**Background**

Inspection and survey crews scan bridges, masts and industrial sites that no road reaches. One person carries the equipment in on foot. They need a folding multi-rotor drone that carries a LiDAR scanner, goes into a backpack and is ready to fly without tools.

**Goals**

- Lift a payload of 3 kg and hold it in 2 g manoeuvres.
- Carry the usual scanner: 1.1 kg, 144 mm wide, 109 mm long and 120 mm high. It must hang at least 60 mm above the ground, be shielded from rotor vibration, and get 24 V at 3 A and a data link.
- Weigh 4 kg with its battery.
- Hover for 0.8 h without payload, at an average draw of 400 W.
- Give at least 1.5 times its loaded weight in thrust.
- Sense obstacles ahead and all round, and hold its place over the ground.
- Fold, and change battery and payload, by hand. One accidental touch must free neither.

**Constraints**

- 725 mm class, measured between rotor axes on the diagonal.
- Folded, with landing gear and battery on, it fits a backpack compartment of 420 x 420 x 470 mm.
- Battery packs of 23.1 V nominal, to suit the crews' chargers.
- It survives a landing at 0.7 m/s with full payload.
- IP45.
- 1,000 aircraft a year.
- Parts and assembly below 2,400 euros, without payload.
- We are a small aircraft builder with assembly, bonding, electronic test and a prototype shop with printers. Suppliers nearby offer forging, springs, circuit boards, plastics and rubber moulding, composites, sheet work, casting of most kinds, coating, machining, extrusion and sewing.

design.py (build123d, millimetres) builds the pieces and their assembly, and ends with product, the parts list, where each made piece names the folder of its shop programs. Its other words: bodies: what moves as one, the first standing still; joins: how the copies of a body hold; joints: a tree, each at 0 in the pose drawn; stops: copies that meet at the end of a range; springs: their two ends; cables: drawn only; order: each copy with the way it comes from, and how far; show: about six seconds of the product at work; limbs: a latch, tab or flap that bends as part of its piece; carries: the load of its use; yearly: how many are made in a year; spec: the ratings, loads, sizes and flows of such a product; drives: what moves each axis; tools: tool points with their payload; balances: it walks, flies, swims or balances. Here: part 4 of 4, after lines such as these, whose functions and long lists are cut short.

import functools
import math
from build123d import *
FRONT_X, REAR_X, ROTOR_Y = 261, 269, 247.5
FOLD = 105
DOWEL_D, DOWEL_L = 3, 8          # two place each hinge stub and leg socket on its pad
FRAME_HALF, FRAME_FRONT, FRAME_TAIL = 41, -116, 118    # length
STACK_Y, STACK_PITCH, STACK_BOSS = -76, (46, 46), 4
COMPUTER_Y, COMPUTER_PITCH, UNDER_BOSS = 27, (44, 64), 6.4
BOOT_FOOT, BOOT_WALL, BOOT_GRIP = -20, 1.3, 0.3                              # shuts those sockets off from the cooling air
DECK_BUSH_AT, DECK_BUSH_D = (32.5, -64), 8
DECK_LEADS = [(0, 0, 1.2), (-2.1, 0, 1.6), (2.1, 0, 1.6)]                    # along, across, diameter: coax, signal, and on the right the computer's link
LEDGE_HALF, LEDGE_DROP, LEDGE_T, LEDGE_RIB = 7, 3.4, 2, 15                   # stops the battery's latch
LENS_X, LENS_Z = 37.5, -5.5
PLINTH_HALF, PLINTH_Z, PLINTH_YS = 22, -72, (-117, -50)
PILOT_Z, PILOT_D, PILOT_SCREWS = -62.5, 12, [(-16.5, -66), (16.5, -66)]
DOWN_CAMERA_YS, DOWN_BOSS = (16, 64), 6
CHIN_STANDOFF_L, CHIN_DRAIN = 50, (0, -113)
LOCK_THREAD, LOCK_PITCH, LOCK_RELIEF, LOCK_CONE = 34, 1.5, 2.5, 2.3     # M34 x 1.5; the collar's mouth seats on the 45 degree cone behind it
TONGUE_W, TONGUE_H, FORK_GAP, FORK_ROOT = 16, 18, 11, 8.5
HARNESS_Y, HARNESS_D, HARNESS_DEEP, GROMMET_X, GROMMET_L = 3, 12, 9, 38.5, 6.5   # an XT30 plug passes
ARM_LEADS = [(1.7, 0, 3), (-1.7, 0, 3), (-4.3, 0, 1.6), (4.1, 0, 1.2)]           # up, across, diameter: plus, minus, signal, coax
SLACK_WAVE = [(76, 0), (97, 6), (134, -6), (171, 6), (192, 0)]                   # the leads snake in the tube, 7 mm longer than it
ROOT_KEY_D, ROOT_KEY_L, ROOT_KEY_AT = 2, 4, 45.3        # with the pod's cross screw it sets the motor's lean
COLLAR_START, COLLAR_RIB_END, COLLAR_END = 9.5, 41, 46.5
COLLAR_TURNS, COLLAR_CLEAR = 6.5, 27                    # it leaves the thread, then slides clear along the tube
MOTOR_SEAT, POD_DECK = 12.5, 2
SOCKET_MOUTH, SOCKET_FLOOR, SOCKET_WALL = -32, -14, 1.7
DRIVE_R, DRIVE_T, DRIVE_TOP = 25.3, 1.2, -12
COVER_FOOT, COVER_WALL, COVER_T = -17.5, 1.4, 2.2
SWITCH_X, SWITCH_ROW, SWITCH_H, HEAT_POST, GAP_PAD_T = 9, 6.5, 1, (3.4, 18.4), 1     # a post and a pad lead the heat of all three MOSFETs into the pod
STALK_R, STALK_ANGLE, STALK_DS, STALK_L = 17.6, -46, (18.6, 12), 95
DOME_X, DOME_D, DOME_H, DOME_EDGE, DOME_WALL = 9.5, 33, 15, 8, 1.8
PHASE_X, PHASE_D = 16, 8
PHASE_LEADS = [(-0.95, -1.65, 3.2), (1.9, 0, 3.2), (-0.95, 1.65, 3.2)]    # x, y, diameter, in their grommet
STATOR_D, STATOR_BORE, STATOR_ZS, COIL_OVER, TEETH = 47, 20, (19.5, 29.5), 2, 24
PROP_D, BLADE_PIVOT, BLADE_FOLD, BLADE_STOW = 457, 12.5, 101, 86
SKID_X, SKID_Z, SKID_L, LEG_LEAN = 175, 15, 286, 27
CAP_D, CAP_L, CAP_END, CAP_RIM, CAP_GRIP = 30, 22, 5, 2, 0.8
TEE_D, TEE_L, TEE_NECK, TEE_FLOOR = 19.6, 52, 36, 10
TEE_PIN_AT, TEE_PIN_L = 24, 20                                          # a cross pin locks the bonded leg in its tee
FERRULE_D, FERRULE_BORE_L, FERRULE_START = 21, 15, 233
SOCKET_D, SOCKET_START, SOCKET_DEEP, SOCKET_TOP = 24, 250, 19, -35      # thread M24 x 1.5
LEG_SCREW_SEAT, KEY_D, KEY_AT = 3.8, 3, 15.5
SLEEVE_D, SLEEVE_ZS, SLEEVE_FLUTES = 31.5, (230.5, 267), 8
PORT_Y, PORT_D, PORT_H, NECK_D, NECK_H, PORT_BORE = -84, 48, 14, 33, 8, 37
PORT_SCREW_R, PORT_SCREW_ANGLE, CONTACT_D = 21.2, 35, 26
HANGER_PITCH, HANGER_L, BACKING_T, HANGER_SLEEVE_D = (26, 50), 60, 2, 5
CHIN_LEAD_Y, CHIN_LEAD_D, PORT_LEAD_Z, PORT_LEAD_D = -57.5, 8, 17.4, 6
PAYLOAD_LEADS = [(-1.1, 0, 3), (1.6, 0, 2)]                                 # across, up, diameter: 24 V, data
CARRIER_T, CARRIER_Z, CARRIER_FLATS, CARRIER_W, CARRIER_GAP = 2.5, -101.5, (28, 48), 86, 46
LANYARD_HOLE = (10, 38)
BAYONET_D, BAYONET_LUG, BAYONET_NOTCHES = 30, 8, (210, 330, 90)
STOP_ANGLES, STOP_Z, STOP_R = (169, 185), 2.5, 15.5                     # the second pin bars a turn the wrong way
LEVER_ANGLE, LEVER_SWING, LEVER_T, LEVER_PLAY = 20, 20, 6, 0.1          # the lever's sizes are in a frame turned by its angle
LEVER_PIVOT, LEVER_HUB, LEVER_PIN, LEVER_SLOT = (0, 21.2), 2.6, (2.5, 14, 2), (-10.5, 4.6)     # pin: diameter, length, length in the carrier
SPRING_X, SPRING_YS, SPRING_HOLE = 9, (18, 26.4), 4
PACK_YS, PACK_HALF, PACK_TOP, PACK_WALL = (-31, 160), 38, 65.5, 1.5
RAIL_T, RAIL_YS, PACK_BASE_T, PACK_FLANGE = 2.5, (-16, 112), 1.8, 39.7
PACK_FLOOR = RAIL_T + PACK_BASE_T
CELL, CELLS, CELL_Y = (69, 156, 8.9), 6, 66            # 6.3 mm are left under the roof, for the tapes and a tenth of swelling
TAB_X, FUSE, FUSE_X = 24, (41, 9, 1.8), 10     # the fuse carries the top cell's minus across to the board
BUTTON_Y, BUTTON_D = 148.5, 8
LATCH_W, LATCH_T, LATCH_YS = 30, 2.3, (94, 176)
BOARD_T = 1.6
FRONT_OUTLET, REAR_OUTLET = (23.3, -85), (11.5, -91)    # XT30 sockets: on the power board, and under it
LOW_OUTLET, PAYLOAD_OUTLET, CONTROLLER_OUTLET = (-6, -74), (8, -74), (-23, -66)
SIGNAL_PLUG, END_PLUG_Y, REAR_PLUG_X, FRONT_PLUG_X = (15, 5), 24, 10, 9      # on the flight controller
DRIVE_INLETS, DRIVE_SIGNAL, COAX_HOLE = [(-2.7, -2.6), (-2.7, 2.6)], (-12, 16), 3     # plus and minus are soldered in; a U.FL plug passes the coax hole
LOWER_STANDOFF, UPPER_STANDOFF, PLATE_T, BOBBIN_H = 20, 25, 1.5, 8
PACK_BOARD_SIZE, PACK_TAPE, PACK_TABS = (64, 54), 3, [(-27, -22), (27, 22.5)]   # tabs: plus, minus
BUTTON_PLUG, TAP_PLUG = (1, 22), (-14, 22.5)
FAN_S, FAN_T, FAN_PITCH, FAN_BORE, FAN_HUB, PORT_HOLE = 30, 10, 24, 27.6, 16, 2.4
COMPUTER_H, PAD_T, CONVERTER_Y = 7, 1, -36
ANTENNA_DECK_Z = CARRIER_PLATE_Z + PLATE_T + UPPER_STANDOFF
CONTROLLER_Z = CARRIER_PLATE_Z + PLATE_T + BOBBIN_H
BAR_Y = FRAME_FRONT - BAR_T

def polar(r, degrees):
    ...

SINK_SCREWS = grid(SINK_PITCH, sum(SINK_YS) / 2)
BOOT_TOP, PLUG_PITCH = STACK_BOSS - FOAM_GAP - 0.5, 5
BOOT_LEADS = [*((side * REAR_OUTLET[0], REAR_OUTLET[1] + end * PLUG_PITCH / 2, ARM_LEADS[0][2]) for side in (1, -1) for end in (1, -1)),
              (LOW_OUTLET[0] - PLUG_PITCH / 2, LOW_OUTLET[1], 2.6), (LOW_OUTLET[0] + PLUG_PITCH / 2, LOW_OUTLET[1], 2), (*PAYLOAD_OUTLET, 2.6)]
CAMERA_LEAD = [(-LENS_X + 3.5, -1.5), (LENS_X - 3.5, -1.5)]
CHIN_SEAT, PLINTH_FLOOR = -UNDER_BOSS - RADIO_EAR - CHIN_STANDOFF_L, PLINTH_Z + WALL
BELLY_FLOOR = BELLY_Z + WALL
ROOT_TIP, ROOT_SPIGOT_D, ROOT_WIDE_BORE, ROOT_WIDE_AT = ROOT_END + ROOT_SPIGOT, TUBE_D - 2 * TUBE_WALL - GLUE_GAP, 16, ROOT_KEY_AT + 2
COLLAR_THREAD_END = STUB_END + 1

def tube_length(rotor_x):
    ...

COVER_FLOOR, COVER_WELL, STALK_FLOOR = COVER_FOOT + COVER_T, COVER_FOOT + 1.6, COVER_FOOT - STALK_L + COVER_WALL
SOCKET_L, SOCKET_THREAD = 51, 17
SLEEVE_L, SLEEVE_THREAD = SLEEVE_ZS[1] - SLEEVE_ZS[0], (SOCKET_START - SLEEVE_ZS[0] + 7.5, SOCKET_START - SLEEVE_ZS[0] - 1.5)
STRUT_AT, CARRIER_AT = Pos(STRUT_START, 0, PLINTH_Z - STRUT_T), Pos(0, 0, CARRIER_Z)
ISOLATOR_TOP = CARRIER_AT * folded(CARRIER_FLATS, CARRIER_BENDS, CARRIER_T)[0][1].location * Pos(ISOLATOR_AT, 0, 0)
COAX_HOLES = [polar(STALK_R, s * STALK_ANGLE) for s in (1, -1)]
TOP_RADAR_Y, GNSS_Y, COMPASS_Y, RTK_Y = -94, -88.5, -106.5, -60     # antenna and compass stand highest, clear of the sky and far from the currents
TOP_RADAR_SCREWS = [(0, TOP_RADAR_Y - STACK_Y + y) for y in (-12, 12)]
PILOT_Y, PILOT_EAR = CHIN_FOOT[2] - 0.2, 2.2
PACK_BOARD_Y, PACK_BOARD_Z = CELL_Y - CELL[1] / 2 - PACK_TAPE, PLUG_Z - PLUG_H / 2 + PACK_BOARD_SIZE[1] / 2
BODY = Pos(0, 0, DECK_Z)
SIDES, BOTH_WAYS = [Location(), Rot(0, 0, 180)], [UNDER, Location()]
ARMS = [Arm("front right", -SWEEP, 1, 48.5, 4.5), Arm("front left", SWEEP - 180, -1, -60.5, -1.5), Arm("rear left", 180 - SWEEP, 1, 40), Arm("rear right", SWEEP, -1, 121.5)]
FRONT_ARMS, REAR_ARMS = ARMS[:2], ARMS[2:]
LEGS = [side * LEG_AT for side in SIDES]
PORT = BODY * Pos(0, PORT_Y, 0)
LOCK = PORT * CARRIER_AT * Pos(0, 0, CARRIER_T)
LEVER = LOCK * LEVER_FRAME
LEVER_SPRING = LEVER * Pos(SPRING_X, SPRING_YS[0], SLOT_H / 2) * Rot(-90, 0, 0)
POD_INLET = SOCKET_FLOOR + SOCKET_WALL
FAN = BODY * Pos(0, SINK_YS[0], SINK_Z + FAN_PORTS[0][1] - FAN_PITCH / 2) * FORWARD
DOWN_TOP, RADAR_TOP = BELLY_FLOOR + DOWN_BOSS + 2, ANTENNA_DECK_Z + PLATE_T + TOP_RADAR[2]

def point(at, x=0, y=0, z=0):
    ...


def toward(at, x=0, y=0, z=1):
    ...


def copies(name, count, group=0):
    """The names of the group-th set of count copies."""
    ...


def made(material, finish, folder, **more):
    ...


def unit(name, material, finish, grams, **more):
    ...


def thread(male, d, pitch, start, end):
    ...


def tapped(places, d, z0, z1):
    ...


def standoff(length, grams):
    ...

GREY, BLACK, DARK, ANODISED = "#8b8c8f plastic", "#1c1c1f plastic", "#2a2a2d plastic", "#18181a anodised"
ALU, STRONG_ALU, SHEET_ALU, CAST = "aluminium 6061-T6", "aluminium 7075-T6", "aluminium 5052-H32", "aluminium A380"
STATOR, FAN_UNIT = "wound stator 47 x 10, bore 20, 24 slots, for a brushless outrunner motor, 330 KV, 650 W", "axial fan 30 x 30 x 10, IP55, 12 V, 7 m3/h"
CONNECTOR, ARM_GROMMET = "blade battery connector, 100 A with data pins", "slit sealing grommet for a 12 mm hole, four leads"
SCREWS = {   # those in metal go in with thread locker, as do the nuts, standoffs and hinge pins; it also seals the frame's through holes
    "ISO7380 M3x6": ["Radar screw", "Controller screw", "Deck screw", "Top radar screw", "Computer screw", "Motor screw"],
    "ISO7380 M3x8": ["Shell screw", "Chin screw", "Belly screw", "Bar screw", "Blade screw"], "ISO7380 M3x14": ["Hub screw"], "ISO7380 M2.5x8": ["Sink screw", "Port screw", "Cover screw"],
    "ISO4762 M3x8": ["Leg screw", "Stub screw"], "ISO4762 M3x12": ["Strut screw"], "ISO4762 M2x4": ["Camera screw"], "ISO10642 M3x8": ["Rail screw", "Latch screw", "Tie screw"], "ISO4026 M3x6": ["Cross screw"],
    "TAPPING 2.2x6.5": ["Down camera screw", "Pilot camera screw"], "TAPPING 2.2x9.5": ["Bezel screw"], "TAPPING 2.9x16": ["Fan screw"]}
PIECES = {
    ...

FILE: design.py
    "Lock collar": made("PA6-GF30", BLACK, "lock_collar", threads=[thread(False, LOCK_THREAD, LOCK_PITCH, (0, 0, COLLAR_START), (0, 0, COLLAR_THREAD_END))]),
    "Motor pod": made(CAST, "#2e2e31 paint", "motor_pod"),
    "Right stalk cover": made("PA6-GF30", BLACK, "right_stalk_cover"),
    "Left stalk cover": made("PA6-GF30", BLACK, "left_stalk_cover"),
    "Rear pod cover": made("PC-ABS", BLACK, "rear_pod_cover"),
    "Front lamp lens": made("PC", "#ff5a3c plastic", "lamp_lens"),
    "Rear lamp lens": made("PC", "#202226 plastic", "lamp_dome"),
    "Motor base": made(ALU, ANODISED, "motor_base"),
    "Bearing spacer": made(ALU, "aluminium", "bearing_spacer"),
    "Motor bell": made(STRONG_ALU, ANODISED, "motor_bell"),
    "Flux ring": made("mild steel S235", "#141416 paint", "flux_ring"),
    "Motor shaft": made("stainless steel 420", "stainless steel", "motor_shaft"),
    "Propeller hub": made(STRONG_ALU, "#2a2a2d anodised", "propeller_hub"),
    "Hub plate": made(STRONG_ALU, "#2a2a2d anodised", "hub_plate"),
    "Clockwise blade": made("PA6-GF30", DARK, "clockwise_blade"),
    "Anticlockwise blade": made("PA6-GF30", DARK, "anticlockwise_blade"),
    "Leg socket": made(ALU, "#2a2a2d anodised", "leg_socket", threads=[thread(True, SOCKET_D, LOCK_PITCH, (0, 0, 0), (0, 0, SOCKET_THREAD))]),
    "Leg ferrule": made(STRONG_ALU, ANODISED, "leg_ferrule"),
    "Leg sleeve": made("PA6-GF30", BLACK, "leg_sleeve", threads=[thread(False, SOCKET_D, LOCK_PITCH, *((0, 0, z) for z in SLEEVE_THREAD))]),
    "Skid tee": made("PA6-GF30", BLACK, "skid_tee"),
    "Skid cap": made("rubber EPDM", "black rubber", "skid_cap"),
    "Payload strut": made(SHEET_ALU, ANODISED, "payload_strut"),
    "Backing plate": made(SHEET_ALU, "aluminium", "backing_plate"),
    "Payload carrier": made(SHEET_ALU, ANODISED, "payload_carrier"),
    "Payload port": made(ALU, ANODISED, "payload_port"),
    "Lock lever": made(STRONG_ALU, ANODISED, "lock_lever"),
    "Lever spring": made("stainless steel 304", "stainless steel", "lever_spring"),
    "Battery rail": made("aluminium 6063-T6", ANODISED, "battery_rail"),
    "Battery latch": made("acetal (POM)", BLACK, "battery_latch"),
    "Battery base": made("PC-ABS V0", DARK, "battery_base"),
    "Battery case": made("PC-ABS V0", "#35363a plastic", "battery_case"),
    "Inertial carrier": made(SHEET_ALU, "aluminium", "inertial_carrier"),
    "Antenna deck": made(SHEET_ALU, "aluminium", "antenna_deck"),
    "Heat sink": made("aluminium 6063-T6", ANODISED, "heat_sink"),
    "Power board": made("FR4", "green", "power_board"),
    "Flight controller": made("FR4", "green", "flight_controller"),
    "Motor drive": made("FR4", "green", "motor_drive"),
    "Battery board": made("FR4", "green", "battery_board"),
    "Front arm tube": unit(f"carbon fibre tube 20 x 18 x {tube_length(FRONT_X):.0f}", "carbon fibre", "#303033 plastic", 20),
    "Rear arm tube": unit(f"carbon fibre tube 20 x 18 x {tube_length(REAR_X):.0f}", "carbon fibre", "#303033 plastic", 21),
    "Leg tube": unit(f"carbon fibre tube 16 x 14 x {FERRULE_START + FERRULE_BORE_L - TEE_FLOOR}", "carbon fibre", DARK, 17),
    "Skid tube": unit(f"carbon fibre tube 16 x 14 x {SKID_L - 2 * CAP_END}", "carbon fibre", DARK, 20),
    "Stator core": unit(STATOR, "electrical steel", "steel", 59),
    "Stator coils": unit(STATOR, "copper", "copper", 16),
    "Magnet ring": unit("rotor magnet ring, 28 poles NdFeB N45SH, 51.6 x 47.6 x 10", "neodymium", "nickel", 20),
    "Bearing outer ring": {"bought": "BEARING 695"},
    "Bearing inner ring": {"bought": "BEARING 695"},
    "Shaft clip": {"bought": "DIN6799 4", "flexible": True},
    **{name: {"bought": f"ISO2338 {DOWEL_D}x{DOWEL_L}", "finish": "stainless steel"} for name in ("Stub dowel", "Leg dowel", "Stop pin")},
    "Root key": {"bought": f"ISO2338 {ROOT_KEY_D}x{ROOT_KEY_L}", "finish": "stainless steel"},
    "Lever pin": {"bought": f"ISO2338 {LEVER_PIN[0]}x{LEVER_PIN[1]}", "finish": "stainless steel"},
    "Leg key pin": {"bought": "ISO2338 3x22", "finish": "stainless steel"},
    "Tee pin": {"bought": f"ISO2338 {KEY_D}x{TEE_PIN_L}", "finish": "stainless steel"},
    "Pivot bush": unit("flanged plain bush 6 x 8 x 4, flange 12, plastic", "filled pa6 with solid lubricant", DARK, 0.22),
    "Hinge shim": unit("shim ring 6 x 12 x 1, stainless steel, DIN 988", "stainless steel", "steel", 0.66),
    "Hinge disc spring": unit("disc spring DIN 2093 A, 12.5 x 6.2 x 0.7, 660 N, stainless", "stainless spring steel 301", "steel", 0.51, flexible=True),
    "Collar O-ring": {"bought": "ORING 21x1.5", "material": "rubber EPDM"},
    "Sleeve O-ring": {"bought": "ORING 19x1.5", "material": "rubber EPDM"},
    "Blade wave washer": unit("wave spring washer 6.4 x 12 x 0.2, free height 0.8, 12 N at 0.5", "stainless spring steel 301", "steel", 0.1, flexible=True),
    "Bearing wave washer": unit("bearing preload wave washer 5.1 x 7.4 x 0.12, free height 0.8, 8 N at 0.5", "stainless spring steel 301", "steel", 0.02, flexible=True),
    "Harness grommet": unit(ARM_GROMMET, "silicone", "black rubber", 1.2),
    "Pod grommet": unit(ARM_GROMMET, "silicone", "black rubber", 1.2),
    "Chin grommet": unit("slit sealing grommet for an 8 mm hole, two payload leads", "silicone", "black rubber", 0.2),
    "Port grommet": unit("slit sealing grommet for a 6 mm hole, two leads", "silicone", "black rubber", 0.1),
    "Vent membrane": unit("vent membrane on a self-adhesive polyester ring, 10 mm, IP67", "polyester", "white plastic", 0.02),
    "Air screen": unit("etched air screen 48 x 32 x 0.3, slots 0.8, water-repellent, self-adhesive", "stainless steel", "blackened steel", 1.2),
    "Chin sleeve": unit("knurled compression limiter sleeve 3.4 x 5 x 1.6", "brass", "brass", 0.14),
    "Phase grommet": unit("slit sealing grommet for an 8 mm hole, three motor leads", "silicone", "black rubber", 0.15),
    "Right deck grommet": unit("slit sealing grommet for an 8 mm hole, three leads", "silicone", "black rubber", 0.4),
    "Left deck grommet": unit("slit sealing grommet for an 8 mm hole, two leads", "silicone", "black rubber", 0.4),
    "Shell sleeve": unit("compression limiter sleeve 3.1 x 4 x 2.4", "brass", "brass", 0.1),
    "Blade washer": unit("ptfe washer 6.2 x 12 x 0.5", "PTFE", DARK, 0.1),
    "Mount nut": {"bought": "ISO4032 M3"},
    "Lower standoff": standoff(LOWER_STANDOFF, 1.4),
    "Upper standoff": standoff(UPPER_STANDOFF, 1.7),
    "Payload standoff": standoff(HANGER_L, 4.2),
    "Chin standoff": standoff(CHIN_STANDOFF_L, 3.5),
    "Soft mount": unit("silicone vibration mount 8 x 8 M3, stud and tapped hole", "steel and silicone", "#b04030 plastic", 1.2, threads=[thread(True, 3, 0.5, (0, 0, 0), (0, 0, -5)), *tapped([(0, 0)], 3, BOBBIN_H, BOBBIN_H - 5)]),
    "Isolator": unit("silicone damper ball 14 x 5, 2 kg", "silicone", "#8d8d92 rubber", 1.6),
    "Forward camera": unit("global-shutter camera module 1 MP, 3.3 V 0.4 W", "plastic and glass", "#0b0b0d plastic", 6),
    "Down camera": unit("sealed global-shutter camera module 0.3 MP, 3.3 V 0.3 W", "plastic and glass", "#0b0b0d plastic", 3),
    "Pilot camera": unit("sealed FPV camera, 12 mm barrel, 5 V 0.6 W", "aluminium and glass", "#303033 anodised", 6),
    "Forward radar": unit("sealed 77 GHz radar module 46 x 42 with face gasket, 5 V 2.5 W", "plastic", BLACK, 20),
    "Top radar": unit("77 GHz all-round radar module 25 x 36 x 31, antennas in its four sides, 5 V 3 W", "plastic", BLACK, 28, threads=tapped([(x, y + STACK_Y - TOP_RADAR_Y) for x, y in TOP_RADAR_SCREWS], 3, 0, 6)),
    "Satellite antenna": unit("GNSS ceramic patch antenna 25 x 25, self-adhesive", "ceramic", "#c9b79a plastic", 12),
    "RTK receiver": unit("RTK receiver module, 5 V 0.8 W, self-adhesive", "FR4 and steel", "steel", 8),
    "Compass": unit("three-axis compass module 12 x 9, I2C, 3.3 V, self-adhesive", "FR4", "#1f5a36 plastic", 0.6),
    "Radio": unit("sealed 2.4 and 5.8 GHz link radio with ADS-B receiver, 12 V 5 W", "aluminium", "aluminium", 22),
    "Payload converter": unit("potted buck-boost converter module, 18 to 27 V in, 24 V 4 A out, self-adhesive", "aluminium", "aluminium", 16),
    "Link antenna": unit("dual-band sleeve dipole antenna 8 x 70", "brass", "brass", 4),
    "Traffic antenna": unit("ADS-B chip antenna 1090 MHz, self-adhesive", "ceramic", "#c9b79a plastic", 1.5),
    "Vision computer": unit("21 TOPS vision computer on its carrier board, conformally coated, 12 V 15 W", "FR4", "#1f5a36 plastic", 62, threads=tapped(SINK_SCREWS, 2.5, -COMPUTER_H - PAD_T, -1)),
    "Thermal pad": unit("thermal gap pad 34 x 34", "silicone", "#7f9bb5 rubber", 3),
    "Drive gap pad": unit("thermal gap pad 3.4 x 18.4 x 1, 3 W/mK, self-adhesive", "silicone", "#7f9bb5 rubber", 0.2),
    "Fan frame": unit(FAN_UNIT, "pbt, glass-filled", "black plastic", 5.2),
    "Fan rotor": unit(FAN_UNIT, "pbt, glass-filled", "dark grey plastic", 3.6),
    "Contact block": unit("potted spring contact block, 10 poles, 5 A", "PBT-GF30", BLACK, 7),
    "Battery socket": unit(CONNECTOR + ", socket", "PBT-GF30", "#d8a520 plastic", 14),
    "Battery plug": unit(CONNECTOR + ", flanged plug", "PBT-GF30", "#d8a520 plastic", 14),
    "Cell": unit("lithium polymer pouch cell 8.9 x 69 x 156, 3.85 V, 14 Ah", "lithium polymer", "aluminium", 198),
    "Cell foam": unit("soft self-adhesive cushion strip 16 x 130 x 7.5", "foam", "black rubber", 0.8),
    "Board pad": unit("double-sided foam tape 40 x 43 x 3", "foam", "black rubber", 0.8),
    "Pack fuse": unit("sealed strip fuse 41 x 9, 125 A 32 V", "copper and ceramic", "copper", 3),
    "Power button": unit("sealed push button 8 mm, 24 V 0.1 A", "stainless steel", "steel", 3),
    **{name: {"bought": size, "finish": "blackened steel"} for size, names in SCREWS.items() for name in names},
}

bodies, joints, joins, stops, drives, arm_steps, propeller_steps = {"fuselage": []}, [], [], [], [], [], []
for k, a in enumerate(ARMS):
    n, end, pair = k + 1, "Front" if a.front else "Rear", k % 2 + 1
    stub_copy, tube_copy, lens_copy = f"{end} hinge stub-{pair}", f"{end} arm tube-{pair}", f"{end} lamp lens-{pair}"
    cover_copy = ["Right stalk cover-1", "Left stalk cover-1", "Rear pod cover-1", "Rear pod cover-2"][k]
    antenna_copy = f"{'Link' if a.front else 'Traffic'} antenna-{pair}"
    blades = copies("Clockwise blade" if a.turn > 0 else "Anticlockwise blade", 2, k // 2)
    bushes, outers, inners, windings = copies("Pivot bush", 2, k), copies("Bearing outer ring", 2, k), copies("Bearing inner ring", 2, k), copies("Stator coils", 2, k)
    washers, springs = copies("Blade washer", 2, k), copies("Blade wave washer", 2, k)
    pins, discs, shims = copies("Hinge pin", 2, k), copies("Hinge disc spring", 2, k), copies("Hinge shim", 2, k)
    arm, lock, rotor = f"{a.name} arm", f"{a.name} collar", f"{a.name} rotor"
    up, down, out = toward(a.pod), toward(a.pod, z=-1), toward(a.root, 1, 0, 0)

    bodies[arm] = [f"{name}-{n}" for name in ("Arm root", "Root key", "Collar O-ring", "Motor pod", "Cross screw", "Pod grommet", "Pod seal", "Motor drive", "Drive gap pad", "Motor base", "Phase grommet", "Bearing spacer", "Stator core")] + [
        tube_copy, cover_copy, lens_copy, antenna_copy, *bushes, *outers, *windings, *copies("Cover screw", 2, k), *copies("Motor screw", 4, k)]
    bodies[lock] = [f"Lock collar-{n}"]
    bodies[rotor] = [f"{name}-{n}" for name in ("Motor bell", "Flux ring", "Magnet ring", "Motor shaft", "Shaft clip", "Bearing wave washer", "Propeller hub", "Hub plate")] + [
        *inners, *washers, *springs, *copies("Hub screw", 2, k), *copies("Blade screw", 2, k)]
    joints += [
        {"name": f"{a.name} fold", "type": "hinge", "on": "fuselage", "moves": arm, "at": point(a.root), "axis": [0, 0, a.turn], "range": [0, FOLD], "after": {f"{lock}.slide": COLLAR_CLEAR, rotor: a.parked, **a.stowed},
         "holds_by": [shims[1], bushes[1]]},
        {"name": lock, "type": "turn-slide", "on": arm, "moves": lock, "at": point(a.root), "axis": out, "range": [0, a.collar_slide], "holds_by": [f"Collar O-ring-{n}", f"Lock collar-{n}"]},
        {"name": rotor, "type": "hinge", "on": arm, "moves": rotor, "at": point(a.pod, z=MOTOR_SEAT), "axis": up}]
    for b in (0, 1):
        blade = f"{a.name} blade {b + 1}"
        bodies[blade] = [blades[b]]
        joints.append({"name": blade, "type": "hinge", "on": rotor, "moves": blade, "at": point(a.blades[b]), "axis": up, "range": [-BLADE_FOLD - a.lags[b], BLADE_FOLD - a.lags[b]], "holds_by": [springs[b], blades[b]]})
    stops += [{"joint": f"{a.name} fold", "at": angle, "between": [f"Arm root-{n}", stub_copy]} for angle in (0, FOLD)]
    stops += [{"joint": f"{lock}.slide", "at": at, "between": [f"Lock collar-{n}", other]} for at, other in ((0, stub_copy), (a.collar_slide, f"Motor pod-{n}"))]
    # 330 KV gives 0.029 N m an ampere: 18 A rated, 28 A peak. The blades take 0.023 N m for each newton, and lift 32 N at full speed, 1.7 times the take-off weight in all.
    # With 3 kg under the nose each front rotor hovers 21 N at 0.49 N m, and each rear one 16 N at 0.38; empty they take 0.26.
    drives.append({"joint": rotor, "by": [f"Stator core-{n}", f"Magnet ring-{n}"], "rated": 0.52, "peak": 0.8, "speed": 5500 * 6, "brake": False})
    # The grommets are squeezed into their holes; the bearings, with C3 clearance, have K6 seats, drawn at their nominal size
    joins += [[f"Root key-{n}", f"Arm root-{n}", "press"], *([bush_copy, f"Arm root-{n}", "press"] for bush_copy in bushes), [tube_copy, f"Arm root-{n}", "glue"], [tube_copy, f"Motor pod-{n}", "glue"],
              [f"Phase grommet-{n}", f"Motor pod-{n}", "press"], [f"Pod grommet-{n}", f"Motor pod-{n}", "press"], [f"Drive gap pad-{n}", f"Motor pod-{n}", "glue"], [f"Pod seal-{n}", cover_copy, "glue"],
              [lens_copy, cover_copy, "glue"], [antenna_copy, cover_copy if a.front else lens_copy, "glue"], [f"Stator core-{n}", f"Motor base-{n}", "glue"], *([outer_copy, f"Motor base-{n}", "press"] for outer_copy in outers),
              [f"Motor shaft-{n}", f"Motor bell-{n}", "press"], [f"Flux ring-{n}", f"Motor bell-{n}", "glue"], [f"Magnet ring-{n}", f"Flux ring-{n}", "glue"], [f"Shaft clip-{n}", f"Motor shaft-{n}", "snap"],
              *([inner_copy, f"Motor shaft-{n}", "glue"] for inner_copy in inners)]

    arm_steps += [
        {"group": f"bell {n}", "steps": [
            {"put": [f"Motor bell-{n}"]}, {"put": [f"Motor shaft-{n}"], "from": down, "travel": 30}, {"put": [f"Flux ring-{n}"], "from": down, "travel": 25}, {"put": [f"Magnet ring-{n}"], "from": down, "travel": 25}]},
        {"group": f"motor {n}", "steps": [
            {"put": [f"Motor base-{n}"]}, {"put": [outers[1], inners[1]], "from": down, "travel": 25}, {"put": [f"Bearing spacer-{n}"], "from": down, "travel": 20},
            {"put": [outers[0], inners[0]], "from": down, "travel": 15}, {"put": [f"Bearing wave washer-{n}"], "from": up, "travel": 10},
            {"put": [f"Stator core-{n}", *windings], "from": up, "travel": 20}, {"put": [f"@bell {n}"], "from": up, "travel": 30},
            {"put": [f"Shaft clip-{n}"], "from": toward(a.rotor, -1, 0, 0), "travel": 30}]},
        {"group": f"cover {n}", "steps": [{"put": [cover_copy]}, {"put": [lens_copy], "from": down, "travel": 15}, {"put": [antenna_copy], "from": up, "travel": 100},
                                           {"put": [f"Pod seal-{n}"], "from": up, "travel": 10}]},
        {"group": f"arm {n}", "steps": [
            {"put": [f"Arm root-{n}"]}, {"put": [f"Collar O-ring-{n}"], "from": out, "travel": 40}, {"put": [bushes[0]], "from": [0, 0, -1], "travel": 10}, {"put": [bushes[1]], "from": [0, 0, 1], "travel": 10},
            {"put": [f"Root key-{n}"], "from": toward(a.stub), "travel": 10},
            {"put": [tube_copy], "from": out, "travel": 30}, {"put": [f"Lock collar-{n}"], "from": out, "travel": 250}, {"put": [f"Motor pod-{n}"], "from": out, "travel": 25}, {"put": [f"Cross screw-{n}"], "from": up, "travel": 12},
            {"put": [f"@motor {n}"], "from": up, "travel": 20}, {"put": copies("Motor screw", 4, k), "from": down, "travel": 35}, {"put": [f"Phase grommet-{n}"], "from": down, "travel": 30},
            {"put": [f"Pod grommet-{n}"], "path": [toward(a.pod, GROMMET_L + 1, 0, 0), toward(a.pod, z=-25)]}, {"put": [f"Drive gap pad-{n}"], "from": down, "travel": 10},
            {"put": [f"Motor drive-{n}"], "from": down, "travel": 15}, {"put": [f"@cover {n}"], "from": down, "travel": 15}, {"put": copies("Cover screw", 2, k), "from": down, "travel": 12}]},
        {"put": [f"@arm {n}"], "from": out, "travel": 40}]
    for pin_copy, disc_copy, shim_copy, way in zip(pins, discs, shims, (-1, 1)):   # each pin carries its spring and shim in, in a dab of grease
        arm_steps += [{"group": pin_copy.lower(), "steps": [{"put": [pin_copy]}, *({"put": [ring_copy], "from": [0, 0, -way], "travel": 10} for ring_copy in (disc_copy, shim_copy))]},
                      {"put": [f"@{pin_copy.lower()}"], "from": [0, 0, way], "travel": 16}]
    propeller_steps += [
        {"group": f"propeller {n}", "steps": [
            {"put": [f"Propeller hub-{n}"]}, {"put": washers, "from": up, "travel": 10}, {"put": blades, "from": up, "travel": 20}, {"put": springs, "from": up, "travel": 10},
            {"put": [f"Hub plate-{n}"], "from": up, "travel": 10}, {"put": copies("Blade screw", 2, k), "from": up, "travel": 12}]},
        {"put": [f"@propeller {n}"], "from": up, "travel": 20}, {"put": copies("Hub screw", 2, k), "from": up, "travel": 18}]

UP, DOWN, AHEAD, ASTERN = [0, 0, 1], [0, 0, -1], [0, -1, 0], [0, 1, 0]


def put(what, way=None, travel=15):
    return {"put": [what] if isinstance(what, str) else what, **({"from": way, "travel": travel} if way else {})}


fitting_steps, leg_steps = [], []
for k, a in enumerate(ARMS):
    fitting_steps += [put(copies("Stub dowel", 2, k), [a.side, 0, 0]), put(f"{'Front' if a.front else 'Rear'} hinge stub-{k % 2 + 1}", [a.side, 0, 0]), put(copies("Stub screw", 4, k), [a.side, 0, 0], 40),
                      put(f"Harness grommet-{k + 1}", [-a.side, 0, 0], 10)]
    joins += [[copy, "Main frame-1", "press"] for copy in (f"Harness grommet-{k + 1}", *copies("Stub dowel", 2, k))]
for k, at in enumerate(LEGS):
    n, along, fore, aft = k + 1, toward(at), toward(at, 0, -1, 0), toward(at, 0, 1, 0)
    caps = copies("Skid cap", 2, k)
    fitting_steps += [{"group": f"socket {n}", "steps": [put(f"Leg socket-{n}"), put(f"Leg key pin-{n}", aft, 26)]}, put(copies("Leg dowel", 2, k), [1 - 2 * k, 0, 0]),
                      put(f"@socket {n}", [1 - 2 * k, 0, 0]), put(copies("Leg screw", 4, k), [1 - 2 * k, 0, 0], 25)]
    leg_steps += [{"group": f"leg {n}", "steps": [
        put(f"Leg ferrule-{n}"), put(f"Sleeve O-ring-{n}", toward(at, z=-1), 10), put(f"Leg tube-{n}", toward(at, z=-1), 20), put(f"Leg sleeve-{n}", toward(at, z=-1), 265), put(f"Skid tee-{n}", toward(at, z=-1), 30),
        put(f"Tee pin-{n}", toward(at, 1, 0, 0), 25), put(f"Skid tube-{n}", aft, 170), put(caps[0], fore, 25), put(caps[1], aft, 25)]}, put(f"@leg {n}", toward(at, z=-1), 30)]
    joins += [[f"Leg key pin-{n}", f"Leg socket-{n}", "press"], [f"Leg tube-{n}", f"Leg ferrule-{n}", "glue"], [f"Leg tube-{n}", f"Skid tee-{n}", "glue"], [f"Skid tube-{n}", f"Skid tee-{n}", "glue"],
              [f"Tee pin-{n}", f"Skid tee-{n}", "press"], *([cap_copy, f"Skid tube-{n}", "press"] for cap_copy in caps), *([dowel_copy, "Main frame-1", "press"] for dowel_copy in copies("Leg dowel", 2, k))]

cells = copies("Cell", CELLS)
bodies["battery"] = ["Battery base-1", "Battery case-1", "Board pad-1", "Battery board-1", "Battery plug-1", "Pack fuse-1", "Power button-1", *cells, *copies("Cell foam", 2)]
LATCH_SWING = round(math.degrees(math.atan(LEDGE_DROP / (PACK_YS[1] - FRAME_TAIL))), 1)   # until it meets the ledge
bodies["fan"], bodies["lock lever"] = ["Fan rotor-1"], ["Lock lever-1"]
joints += [{"name": "battery", "type": "slide", "on": "fuselage", "moves": "battery", "at": point(BODY, 0, CELL_Y, RAIL_T), "axis": ASTERN, "range": [0, 160], "comes_out": True, "after": {"latch": LATCH_SWING},
            "holds_by": ["Battery latch-1", "Battery base-1"]},
           {"name": "fan", "type": "hinge", "on": "fuselage", "moves": "fan", "at": point(FAN), "axis": AHEAD},
           {"name": "lock lever", "type": "hinge", "on": "fuselage", "moves": "lock lever", "at": point(LEVER, *LEVER_PIVOT), "axis": DOWN, "range": [0, LEVER_SWING]}]
stops += [{"joint": "lock lever", "at": angle, "between": ["Lock lever-1", "Payload port-1"]} for angle in (0, LEVER_SWING)]
joins += [["Battery case-1", "Battery base-1", "weld"], *([upper_copy, lower_copy, "glue"] for lower_copy, upper_copy in zip(["Battery base-1", *cells], cells)),
          ["Board pad-1", "Cell-3", "glue"], ["Battery board-1", "Board pad-1", "glue"], ["Battery plug-1", "Battery board-1", "solder"], ["Power button-1", "Battery case-1", "glue"],
          ["Battery socket-1", "Power board-1", "solder"], ["Satellite antenna-1", "Top radar-1", "glue"], ["Compass-1", "Top radar-1", "glue"], ["RTK receiver-1", "Antenna deck-1", "glue"],
          ["Thermal pad-1", "Heat sink-1", "glue"], ["Air screen-1", "Chin-1", "glue"], ["Backing plate-1", "Chin-1", "glue"], ["Payload converter-1", "Chin-1", "glue"], ["Contact block-1", "Payload port-1", "glue"],
          ["Pack fuse-1", "Battery board-1", "solder"], *([foam_copy, cells[-1], "glue"] for foam_copy in copies("Cell foam", 2)), ["Vent membrane-1", "Main frame-1", "glue"], ["Socket boot-1", "Main frame-1", "press"],
          *([copy, "Chin-1", "press"] for copy in ("Chin grommet-1", *copies("Chin sleeve", 4))), *([copy, "Payload port-1", "press"] for copy in ("Port grommet-1", "Lever pin-1", *copies("Stop pin", 2))),
          ["Deck seal-1", "Main frame-1", "glue"], ["Plug seal-1", "Main frame-1", "glue"], ["Right deck grommet-1", "Main frame-1", "press"], ["Left deck grommet-1", "Main frame-1", "press"]]

mount_steps = []
for k, side in enumerate(SIDES):
    wing = PORT * side * ISOLATOR_TOP
    mount_steps += [put(copies("Isolator", 2, k), toward(wing, z=-1), 14), {"put": [f"Payload strut-{k + 1}"], "path": [toward(wing, z=-4), toward(wing, 70, 0, 0)]}]
ORDER = [
    put("Main frame-1"), *fitting_steps, put(["Deck seal-1", "Right deck grommet-1", "Left deck grommet-1"], UP, 10), put(["Plug seal-1", "Vent membrane-1"], ASTERN),
    put(copies("Battery rail", 2), UP), put("Battery latch-1", UP), put(copies("Rail screw", 6) + copies("Latch screw", 2), UP),
    {"group": "power", "steps": [put("Power board-1"), put("Battery socket-1", UP)]}, put("@power", UP, 65), put(copies("Lower standoff", 4), UP, 65),
    {"group": "controller", "steps": [put("Inertial carrier-1"), put(copies("Soft mount", 4), UP), put(copies("Mount nut", 4), DOWN), put("Flight controller-1", UP), put(copies("Controller screw", 4), UP)]},
    put("@controller", UP, 45), put(copies("Upper standoff", 4), UP, 45),
    put("Radio-1", DOWN, 55), put(copies("Chin standoff", 2), DOWN), put("Vision computer-1", DOWN, 55), put(copies("Computer screw", 4), DOWN, 55),
    {"group": "cooler", "steps": [put("Heat sink-1"), put("Thermal pad-1", UP), put(["Fan frame-1", "Fan rotor-1"], AHEAD), put(copies("Fan screw", 2), AHEAD, 20)]},
    put("@cooler", DOWN, 50), put(copies("Sink screw", 4), DOWN, 50), put("Leg tie-1", DOWN), put(copies("Tie screw", 2), DOWN),
    *arm_steps, put("Socket boot-1", DOWN, 25), put(copies("Payload standoff", 4), DOWN),
    {"group": "antennas", "steps": [put("Antenna deck-1"), put("Top radar-1", UP), put(copies("Top radar screw", 2), DOWN), put(["Satellite antenna-1", "Compass-1"], UP), put("RTK receiver-1", DOWN)]},
    put("@antennas", UP, 20), put(copies("Deck screw", 4), UP), put("Forward radar-1", AHEAD), put(copies("Radar screw", 2), AHEAD),
    {"group": "cameras", "steps": [put("Camera bar-1"), put(copies("Forward camera", 2), AHEAD), put(copies("Camera screw", 4), AHEAD), put("Camera bezel-1", AHEAD, 30), put(copies("Bezel screw", 2), ASTERN)]},
    put("@cameras", AHEAD), put(copies("Bar screw", 2), AHEAD, 35),
    put("Shell gasket-1", UP, 45), put("Top shell-1", UP, 100), put(copies("Shell sleeve", 4), UP, 20), put(copies("Shell screw", 4), UP, 20),
    {"group": "belly", "steps": [put("Belly cover-1"), put(copies("Down camera", 2), UP), put(copies("Down camera screw", 4), UP)]}, put("@belly", DOWN, 20), put(copies("Belly screw", 4), DOWN, 20),
    {"group": "chin", "steps": [put("Chin-1"), put(copies("Chin sleeve", 4), DOWN), put("Backing plate-1", UP, 60), put("Chin grommet-1", UP), put("Air screen-1", ASTERN), put("Pilot camera-1", AHEAD, 25),
                                put(copies("Pilot camera screw", 2), AHEAD), put("Payload converter-1", UP, 50)]}, put("@chin", DOWN, 70), put(copies("Chin screw", 2), DOWN, 20),
    {"group": "port", "steps": [put("Payload port-1"), put("Contact block-1", DOWN, 25), put("Port grommet-1", ASTERN), *(put(copy, toward(LOCK, *polar(1, angle), 0)) for copy, angle in zip(copies("Stop pin", 2), STOP_ANGLES)),
                                put("Lever spring-1", toward(LEVER_SPRING)), put("Lock lever-1", toward(LEVER_SPRING)), put("Lever pin-1", DOWN)]},
    {"group": "mount", "steps": [put("Payload carrier-1"), *mount_steps, {"put": ["@port"], "path": [[0, 0, LEVER_PIN[2] + 0.2], [0, -80, 0]]}, put(copies("Port screw", 3), DOWN)]},
    put("@mount", DOWN, 20), put(copies("Strut screw", 4), DOWN, 50),
    *leg_steps, *propeller_steps,
    {"group": "board", "steps": [put("Battery board-1"), put("Battery plug-1", AHEAD), put(["Board pad-1", "Pack fuse-1"], ASTERN)]},
    {"group": "case", "steps": [put("Battery case-1"), put("Power button-1", UP)]},
    {"group": "pack", "steps": [put("Battery base-1"), *(put(cell_copy, UP) for cell_copy in cells), put(copies("Cell foam", 2), UP), put("@board", UP, 65), put("@case", UP, 70)]}, put("@pack", ASTERN, 200)]


def cable(d, finish, *runs):
    """runs: (body, where it stands, points); the cable passes each point along the circle through its neighbours."""
    points = [(body, Vector(point(at, *p))) for body, at, run in runs for p in run]
    legs = [(b[1] - a[1]) / (b[1] - a[1]).length ** 2 for a, b in zip(points, points[1:])]
    ways = [(a + b).normalized() for a, b in zip([legs[0], *legs], [*legs, legs[-1]])]
    return {"d": d, "finish": finish, "through": [[body, list(p), [round(v, 4) for v in way]] for (body, p), way in zip(points, ways)]}


def inside(d, finish, *points, body="fuselage"):
    return cable(d, finish, (body, BODY, points))


def along_arm(a, lead, finish, first, *last):
    """Through the frame's grommet, across the hinge's axis between its pins, and down the tube, where it snakes and makes a quarter turn, into the pod's grommet."""
    y, (z, _, d) = a.y + a.way * HARNESS_Y, ARM_LEADS[lead]
    return cable(d, finish, ("fuselage", BODY, [*first, *((a.side * (GROMMET_X + x), y, a.z + z) for x in (-2, -1, GROMMET_L - 1, GROMMET_L))]),
                 (f"{a.name} arm", a.root, [(FORK_ROOT + 3, 0, z), (FORK_ROOT + 5, 0, z), (ROOT_TIP, 0, z), *((x, wave, z) for x, wave in SLACK_WAVE)]),
                 (f"{a.name} arm", a.pod, [(SOCKET_MOUTH - 6, *polar(z, 135)), *((POD_INLET + x, -z, 0) for x in (-GROMMET_L - 1, -GROMMET_L, -0.5, 0.6)), *last]))


def through_deck(side, lead):
    """Down through a hole of a deck grommet."""
    return [(side * DECK_BUSH_AT[0], DECK_BUSH_AT[1] + DECK_LEADS[lead][0], z) for z in (9, 2, 1, -5, -6)]


#   Pack, 23.1 V, 40 A in loaded hover, 100 A peak: six cells > 125 A fuse > battery board (cell monitor, thermistor, shunt, switching MOSFETs, worked by the power button) > blade connector > power board.
#   The button cuts this rail, and so all four drives; a drive also stops when its commands cease.
#   The pack's data pins are a serial link through two optocouplers, which goes on to the flight controller.
#   Power board > XT30 > two 16 AWG wires, soldered into the motor drive (23 A from the pack, 28 A a phase at peak) > three phase leads > stator. No brakes or encoders: the drives read back EMF.
#   Flight controller > three-core signal lead > each motor drive, which also lights its lamp.
#   12 V 3 A, power board: vision computer (15 W), its fan (0.07 A), radio (5 W).
#   5 V 3 A, power board: flight controller, and through it the RTK receiver, the compass and both radars.
#   24 V 4 A, payload converter, from the pack through a fuse: contact block in the payload port.
#   Vision computer: two forward, two downward and the pilot camera, payload data, links to the flight controller and the radio.
#   Coax: radio to the link antennas in the stalks and the traffic antennas in the rear pods; RTK receiver to the satellite antenna.
RED, LEAD, WHITE, COAX = "red rubber", "black rubber", "white rubber", "grey rubber"
POWER_TOP, CONTROLLER_TOP, COMPUTER_FOOT, RADIO_FOOT = STACK_BOSS + BOARD_T, CONTROLLER_Z + BOARD_T, -UNDER_BOSS - BOARD_T, -UNDER_BOSS - 7
OVER_CAPACITORS = [(-7.5, -4.5, 1), (-2.5, -7.5, 4), (2.5, -11, 6), (10, -14, 3), (12.5, -13.5, -2.5)]    # a coax's way across the motor drive
CABLES = []

for a in ARMS:
    s, arm = a.side, f"{a.name} arm"
    plug = (s * SIGNAL_PLUG[0], STACK_Y - a.way * SIGNAL_PLUG[1])
    if a.front:
        x, y = s * FRONT_OUTLET[0], FRONT_OUTLET[1]
        plus = [(x, y + PLUG_PITCH / 2, POWER_TOP + 1), (x, y + PLUG_PITCH / 2, 20), (x, y + PLUG_PITCH / 2, 22), (s * 25, -86.5, 29.5), (s * 28.5, -94, 32)]
        minus = [(x, y - PLUG_PITCH / 2, POWER_TOP + 1), (x, y - PLUG_PITCH / 2, 14), (x, y - PLUG_PITCH / 2, 16), (s * 27, -90.5, 25.5), (s * 31, -96, 28)]
        signal = [(*plug, CONTROLLER_TOP + 1), (s * 18.5, plug[1], 44.5), (s * 25.5, -82, 46), (s * 32, -81, 35.5), (s * 30, -86, 25), (s * 30.5, -94.5, 24.5)]
        coax = [(s * 20, -46, -10), (s * 25, -50, -12), (s * 31, -60, -12), *through_deck(s, 0)[::-1], (s * 35.5, -68, 20), (s * 35.5, -80, 33), (s * 31.5, -91, 35.5), (s * 32.6, -96.6, 34.8)]
        side_step = OVER_CAPACITORS if a.turn > 0 else [(-7.5, -3.6, 1.5), (-3.5, 1, 3.4), (1, 11, 2.5), (7, a.stalk[1] * 1.05, -1)]
        antenna = [*side_step, (*a.stalk, -8), (*a.stalk, -11), (*a.stalk, -17), (*a.stalk, STALK_FLOOR + 70)]
    else:
        x, y = s * REAR_OUTLET[0], REAR_OUTLET[1]
        plus, minus = ([(x, y + end * PLUG_PITCH / 2, STACK_BOSS - 1), (x, y + end * PLUG_PITCH / 2, BOOT_FOOT + 1), (x, y + end * PLUG_PITCH / 2, BOOT_FOOT), (s * 12.6, y + 4 + end * 1.7, -28.8 + end * 1.5),
                        (s * 16.5, -75, z - 1), (s * 20.5, -58, z), (s * 21, -18, z), (s * 22.5, 10, z), (s * 23, 76, z + 2), (s * 26.5, 88.7, z + 3.3)] for end, z in ((1, -29.7), (-1, -33.1)))
        signal = [(*plug, CONTROLLER_TOP + 1), (s * 16.5, plug[1], 42.5), (s * 26, -72.5, 45.5), (s * 32.5, -73, 34.5), *through_deck(s, 1), (s * 31, -64, -17), (s * 26, -57, -31), (s * 21, -44, -36), (s * 21, -18, -36),
                  (s * 22.5, 10, -36), (s * 23, 76, -34), (s * 26.5, 88.7, -32.5)]
        coax = [(s * 14, -32, RADIO_FOOT), (s * 16, -31, -17.5), (s * 20.5, -21.5, -25), (s * 22.5, 10, -26.5), (s * 23, 76, -25), (s * 26.5, 88.7, -24)]
        antenna = [*OVER_CAPACITORS, (*COAX_HOLES[0], -8), (*COAX_HOLES[0], -12), (*COAX_HOLES[0], -13.4), (11.7, -10.8, -17.5), (10.5, -6, -22), (DOME_X, -3, COVER_FOOT + DOME_WALL - DOME_H + 4)]
    CABLES += [
        *(along_arm(a, k, finish, run, (-5.3, 0.8 * y, -2.65), (x, y, -9), (x, y, -10), (x, y, DRIVE_TOP)) for k, (finish, run, (x, y)) in enumerate(zip((RED, LEAD), (plus, minus), DRIVE_INLETS))),
        along_arm(a, 2, WHITE, signal, (-7.6, 6.3, -0.5), (-6.5, 11.5, -2), (-10, 15.4, -6), (*DRIVE_SIGNAL, DRIVE_TOP + 1)),
        along_arm(a, 3, COAX, coax, *antenna),
        *(cable(d, LEAD, (arm, a.pod, [(PHASE_X, (k - 1) * SWITCH_ROW, z) for z in (DRIVE_TOP, DRIVE_TOP + 2)] + [(PHASE_X + x, y, z) for z in (MOTOR_SEAT - POD_DECK - 2, MOTOR_SEAT - POD_DECK, STATOR_ZS[0] - COIL_OVER)]))
          for k, (x, y, d) in enumerate(PHASE_LEADS))]


def through_boot(lead):
    x, y, _ = BOOT_LEADS[lead]
    return [(x, y, z) for z in (STACK_BOSS - 1, BOOT_FOOT + 1, BOOT_FOOT)]


def to_port(lead):
    """Down through the chin's grommet, and in a bend forward into the port's."""
    x, z = PAYLOAD_LEADS[lead][0], CARRIER_Z + CARRIER_T + PORT_LEAD_Z
    return [(x, CHIN_LEAD_Y, PLINTH_FLOOR + 1.6), (x, CHIN_LEAD_Y, PLINTH_FLOOR), (x, CHIN_LEAD_Y, PLINTH_Z), (x, CHIN_LEAD_Y - 2.7, z + 2.7), *((x, PORT_Y + r, z) for r in (NECK_D / 2 + 0.8, NECK_D / 2, CONTACT_D / 2))]


LANYARD_AT = (LANYARD_HOLE[0], PORT_Y + LANYARD_HOLE[1])
LANYARD_LOOP = [(*polar(SOCKET_D / 2 + 1.4, angle), SLEEVE_ZS[1] + 2.5) for angle in (270, 315, 0, 45, 90, 135, 180, 225, 255)]
CABLES += [
    inside(2.4, RED, (*CONTROLLER_OUTLET, POWER_TOP + 1), (CONTROLLER_OUTLET[0], -66, 36), (-20.5, -61.5, 41.5), (-13.5, -55, 41.5), (-REAR_PLUG_X, STACK_Y + END_PLUG_Y, CONTROLLER_TOP + 1)),        # 5 V to the flight controller
    inside(2.6, RED, *through_boot(4), (-8.5, -71.5, -25.5), (-7.5, -64, -29), (-9, -48, -25), (-14.5, -32, -21), (-18.6, -20, -17.8), (-18, -13, -13), (-16, -8.5, COMPUTER_FOOT)),   # 12 V to the computer
    inside(2, RED, *through_boot(5), (-3.5, -72, -24.5), (-3.5, -66, -26.5), (-3.5, -60.5, -22.5), (-2.5, -58.5, -15.5), (0, -53, -10)),                                     # 12 V to the radio
    inside(2.6, RED, *through_boot(6), (7.6, -71, -32), (7.4, -59, -48), (9, -46, BELLY_FLOOR + 7)),                                                               # pack voltage to the converter
    inside(3, RED, (-1.1, -46, BELLY_FLOOR + 3.5), (-1.5, -52.2, -60), *to_port(0)),                                                                             # 24 V to the payload
    inside(2, LEAD, (8, -7, COMPUTER_FOOT), (8, -13, -12.5), (8, -20, -16), (6, -42, -28), (2.5, -55, -50), *to_port(1)),                                          # payload data
    inside(1.4, LEAD, (-FAN_S / 2, -12, -20), (-18, -11, -17), (-19, -9.5, -12), (-19, -8, COMPUTER_FOOT)),                                                        # fan
    inside(1.6, WHITE, (0, -27, -11), (0, -24, -14.5), (0, -19, -15.5), (0, -14, -12.5), (0, -8, COMPUTER_FOOT)),                                                        # radio data
    inside(1.6, WHITE, (REAR_PLUG_X, STACK_Y + END_PLUG_Y, CONTROLLER_TOP + 1), (14, -53, 43), (26, -60, 42), (32.5, -61, 26), *through_deck(1, 2), (32.5, -60, -11.5), (21.5, -45.5, -16), (17, -20, -16.5), (14, -13, -12), (13, -7, COMPUTER_FOOT)),   # controller to computer
    inside(1.6, WHITE, (0, STACK_Y + END_PLUG_Y, CONTROLLER_TOP + 1), (0, STACK_Y + END_PLUG_Y, ANTENNA_DECK_Z - 5)),                                                                                # RTK receiver
    inside(1.2, COAX, (13, -64, 49), (18, -69, 50), (19.5, -72, 55), (10, -71.5, 68), (2, -70, 82), (0, GNSS_Y + 12.5, RADAR_TOP + 3)),                            # satellite antenna
    inside(1.6, WHITE, (0, STACK_Y - END_PLUG_Y, CONTROLLER_TOP + 1), (-1.5, -99.5, 43.5), (-11, -94, 47.5), (-18, -86, 49), (-19, -83, 54), (-15.5, -87.5, 65.5), (-15.5, -93.5, 79.5), (-12, -105, 86), (-6, COMPASS_Y, RADAR_TOP + 2)),   # compass
    inside(1.8, WHITE, (FRONT_PLUG_X, STACK_Y - END_PLUG_Y, CONTROLLER_TOP + 1), (11, -98, 43), (18.5, -88, 48.5), (19.5, -85, 55), (16, -87, 61.5), (12.5, -90, 63)),                              # top radar
    inside(1.8, WHITE, (-FRONT_PLUG_X, STACK_Y - END_PLUG_Y, CONTROLLER_TOP + 1), (-8, -105, 42), (-8, -110, 42.5), (-8, FRAME_FRONT, 39)),                                                     # forward radar
    inside(1.6, LEAD, (0, PILOT_Y + 16, PILOT_Z), (-1, -95, -60), (-4, -70, -40), (-6, -32, -20), (-7, -20, -15.2), (-7, -13, -12), (-7, -7, COMPUTER_FOOT)),   # pilot camera
    *(inside(2, LEAD, (x, BAR_Y, LENS_Z + z), (x, -110, LENS_Z + z), (math.copysign(30, x), -92, -12), (math.copysign(22.5, x), -60, -19), (math.copysign(22, x), -40, -20.5), (math.copysign(21.5, x), -20, -21), (math.copysign(21.5, x), -12.5, -15), (math.copysign(19, x), -9.5, COMPUTER_FOOT))
      for x, z in CAMERA_LEAD),                                                                                                                                    # forward cameras
    inside(1.6, LEAD, (0, DOWN_CAMERA_YS[0] + 3, DOWN_TOP), (-1, 23, -48), (-6, 34, -47), (-6, 58, -45), (-6, 68, -30), (-6, 68, COMPUTER_FOOT)),                 # downward cameras
    inside(1.6, LEAD, (0, DOWN_CAMERA_YS[1] + 3, DOWN_TOP), (0, 67.5, -46), (6, 68, -26), (6, 68, COMPUTER_FOOT)),
    cable(2, LEAD, ("fuselage", BODY, [(*LANYARD_AT, CARRIER_Z - 1), (*LANYARD_AT, CARRIER_Z + 4), (12, -42, -84), (21, -28, -78), (36, -16, -72.5)]), ("fuselage", LEGS[0], LANYARD_LOOP)),
    inside(1.2, WHITE, (0, BUTTON_Y - BUTTON_D / 2, 62.3), (0, 130, 62.3), (0, -8, 62.3), (0, -14, 62.3), (0, -18, 62.3), (0, -19.5, 62.3), (0.5, -23.4, 58.5), (1, -19.5, 54.6), (1, -18.5, 54.6), (BUTTON_PLUG[0], PACK_BOARD_Y - BOARD_T - 1, PACK_BOARD_Z + BUTTON_PLUG[1]), body="battery")]   # power button

# In the pack every other cell lies upside down; their flat tabs are welded in series, and a wire from each joint goes to the board.
# The bottom cell has the pack's plus, so the lowest joint goes to the plug's sixth pin and the highest to its second.
TAB_Y, CELL_ZS = CELL_Y - CELL[1] / 2, [PACK_FLOOR + (k + 0.5) * CELL[2] for k in range(CELLS)]
CABLES += [inside(3.6, RED, (PACK_TABS[0][0], TAB_Y, PACK_BOARD_Z + PACK_TABS[0][1]), (PACK_TABS[0][0], PACK_BOARD_Y, PACK_BOARD_Z + PACK_TABS[0][1]), body="battery"),
           inside(0.6, "copper", (-TAB_X, TAB_Y, CELL_ZS[-1]), (3 - TAB_X, TAB_Y - 1.5, CELL_ZS[-1]), (FUSE_X - FUSE[0] / 2, TAB_Y - 2, CELL_ZS[-1]), body="battery")]
for k, (low, high) in enumerate(zip(CELL_ZS, CELL_ZS[1:])):
    s, middle, lane, pin_x = (-1) ** k, (low + high) / 2, PACK_BOARD_Y - 7.5 - 0.8 * k, TAP_PLUG[0] + 1.25 * (2 - k)
    CABLES += [inside(0.6, "copper", (s * TAB_X, TAB_Y, low), (s * TAB_X, TAB_Y - 0.6, low + 2), (s * TAB_X, TAB_Y - 0.6, high - 2), (s * TAB_X, TAB_Y, high), body="battery"),
               inside(0.8, WHITE, (s * TAB_X, TAB_Y - 0.9, middle - 2), (s * 31, TAB_Y - 1.4, middle - 2), (s * 34, PACK_BOARD_Y - 2, middle - 2), (s * 31, lane, middle), (s * 26, lane, middle + 4),
                      (pin_x + s * 8, lane, 48 + k), (pin_x + s * 3, lane + 0.5, 53.5), (pin_x, PACK_BOARD_Y - 4.5, PACK_BOARD_Z + TAP_PLUG[1]), (pin_x, PACK_BOARD_Y - BOARD_T - 1, PACK_BOARD_Z + TAP_PLUG[1]), body="battery")]

SHOW = [
    {"light": True, "seconds": 0.2},
    {"move": {**{f"{a.name} rotor": a.parked - a.turn * 360 * 6 for a in ARMS}, "fan": 3600}, "seconds": 3, "steady": True},
    {"move": {**{f"{a.name} collar.slide": a.collar_slide for a in ARMS}, **{f"{a.name} collar.turn": 360 * COLLAR_TURNS for a in ARMS},
              **{blade: angle for a in ARMS for blade, angle in a.stowed.items()}}, "seconds": 1},
    {"move": {f"{a.name} fold": FOLD for a in REAR_ARMS}, "seconds": 1},
    {"move": {f"{a.name} fold": FOLD for a in FRONT_ARMS}, "seconds": 1}]

LOADS = [   # on the right side, which the left mirrors: a landing at 0.7 m/s with payload, full thrust, the payload at 2 g, a knock on a stalk, a thumb on the latch
    {"on": "Skid tube-1", "newtons": 370, "way": UP, "at": point(LEGS[0])},
    *({"on": f"Motor base-{k + 1}", "newtons": 34, "way": toward(a.pod), "at": point(a.pod, z=MOTOR_SEAT)} for k, a in enumerate(ARMS) if a.side > 0),
    {"on": "Payload carrier-1", "newtons": 60, "way": DOWN, "at": point(PORT * CARRIER_AT, BAYONET_D / 2 + 2)},
    {"on": "Right stalk cover-1", "newtons": 20, "way": ASTERN, "at": point(ARMS[0].pod, *ARMS[0].stalk, COVER_FOOT - STALK_L)},
    {"on": "Battery latch-1", "newtons": 50, "way": DOWN, "at": point(BODY, 0, LATCH_YS[1] - 4, LATCH_T)}]

product = {
    "name": "Folding LiDAR inspection quadcopter, 725 mm",
    "yearly": 1000,
    "pieces": PIECES,
    "bodies": bodies,
    "joins": joins,
    "joints": joints,
    "stops": stops,
    "limbs": [{"name": "latch", "of": "Battery latch-1", "box": [[-20, FRAME_TAIL, -2], [20, LATCH_YS[1] + 1, 8]], "at": point(BODY, 0, FRAME_TAIL, LATCH_T / 2), "axis": [-1, 0, 0], "range": [0, LATCH_SWING]}],
    "springs": [{"copy": "Lever spring-1", "from": ["fuselage", point(LEVER_SPRING)], "to": ["lock lever", point(LEVER_SPRING, z=SPRING_YS[1] - SPRING_YS[0])]}],
    "drives": drives,
    "tools": [{"on": "Payload carrier-1", "at": point(PORT * CARRIER_AT), "payload_kg": 3}],
    "balances": True,   # it flies
    "carries": [{"on": ["Payload carrier-1"], "newtons": 30}],
    "cables": CABLES,
    "order": ORDER,
    "show": SHOW,
    "spec": {"grams": 4000, "volts": 23.1, "watts": 400, "run_hours": 0.8, "ip": 45, "loads": LOADS},
}
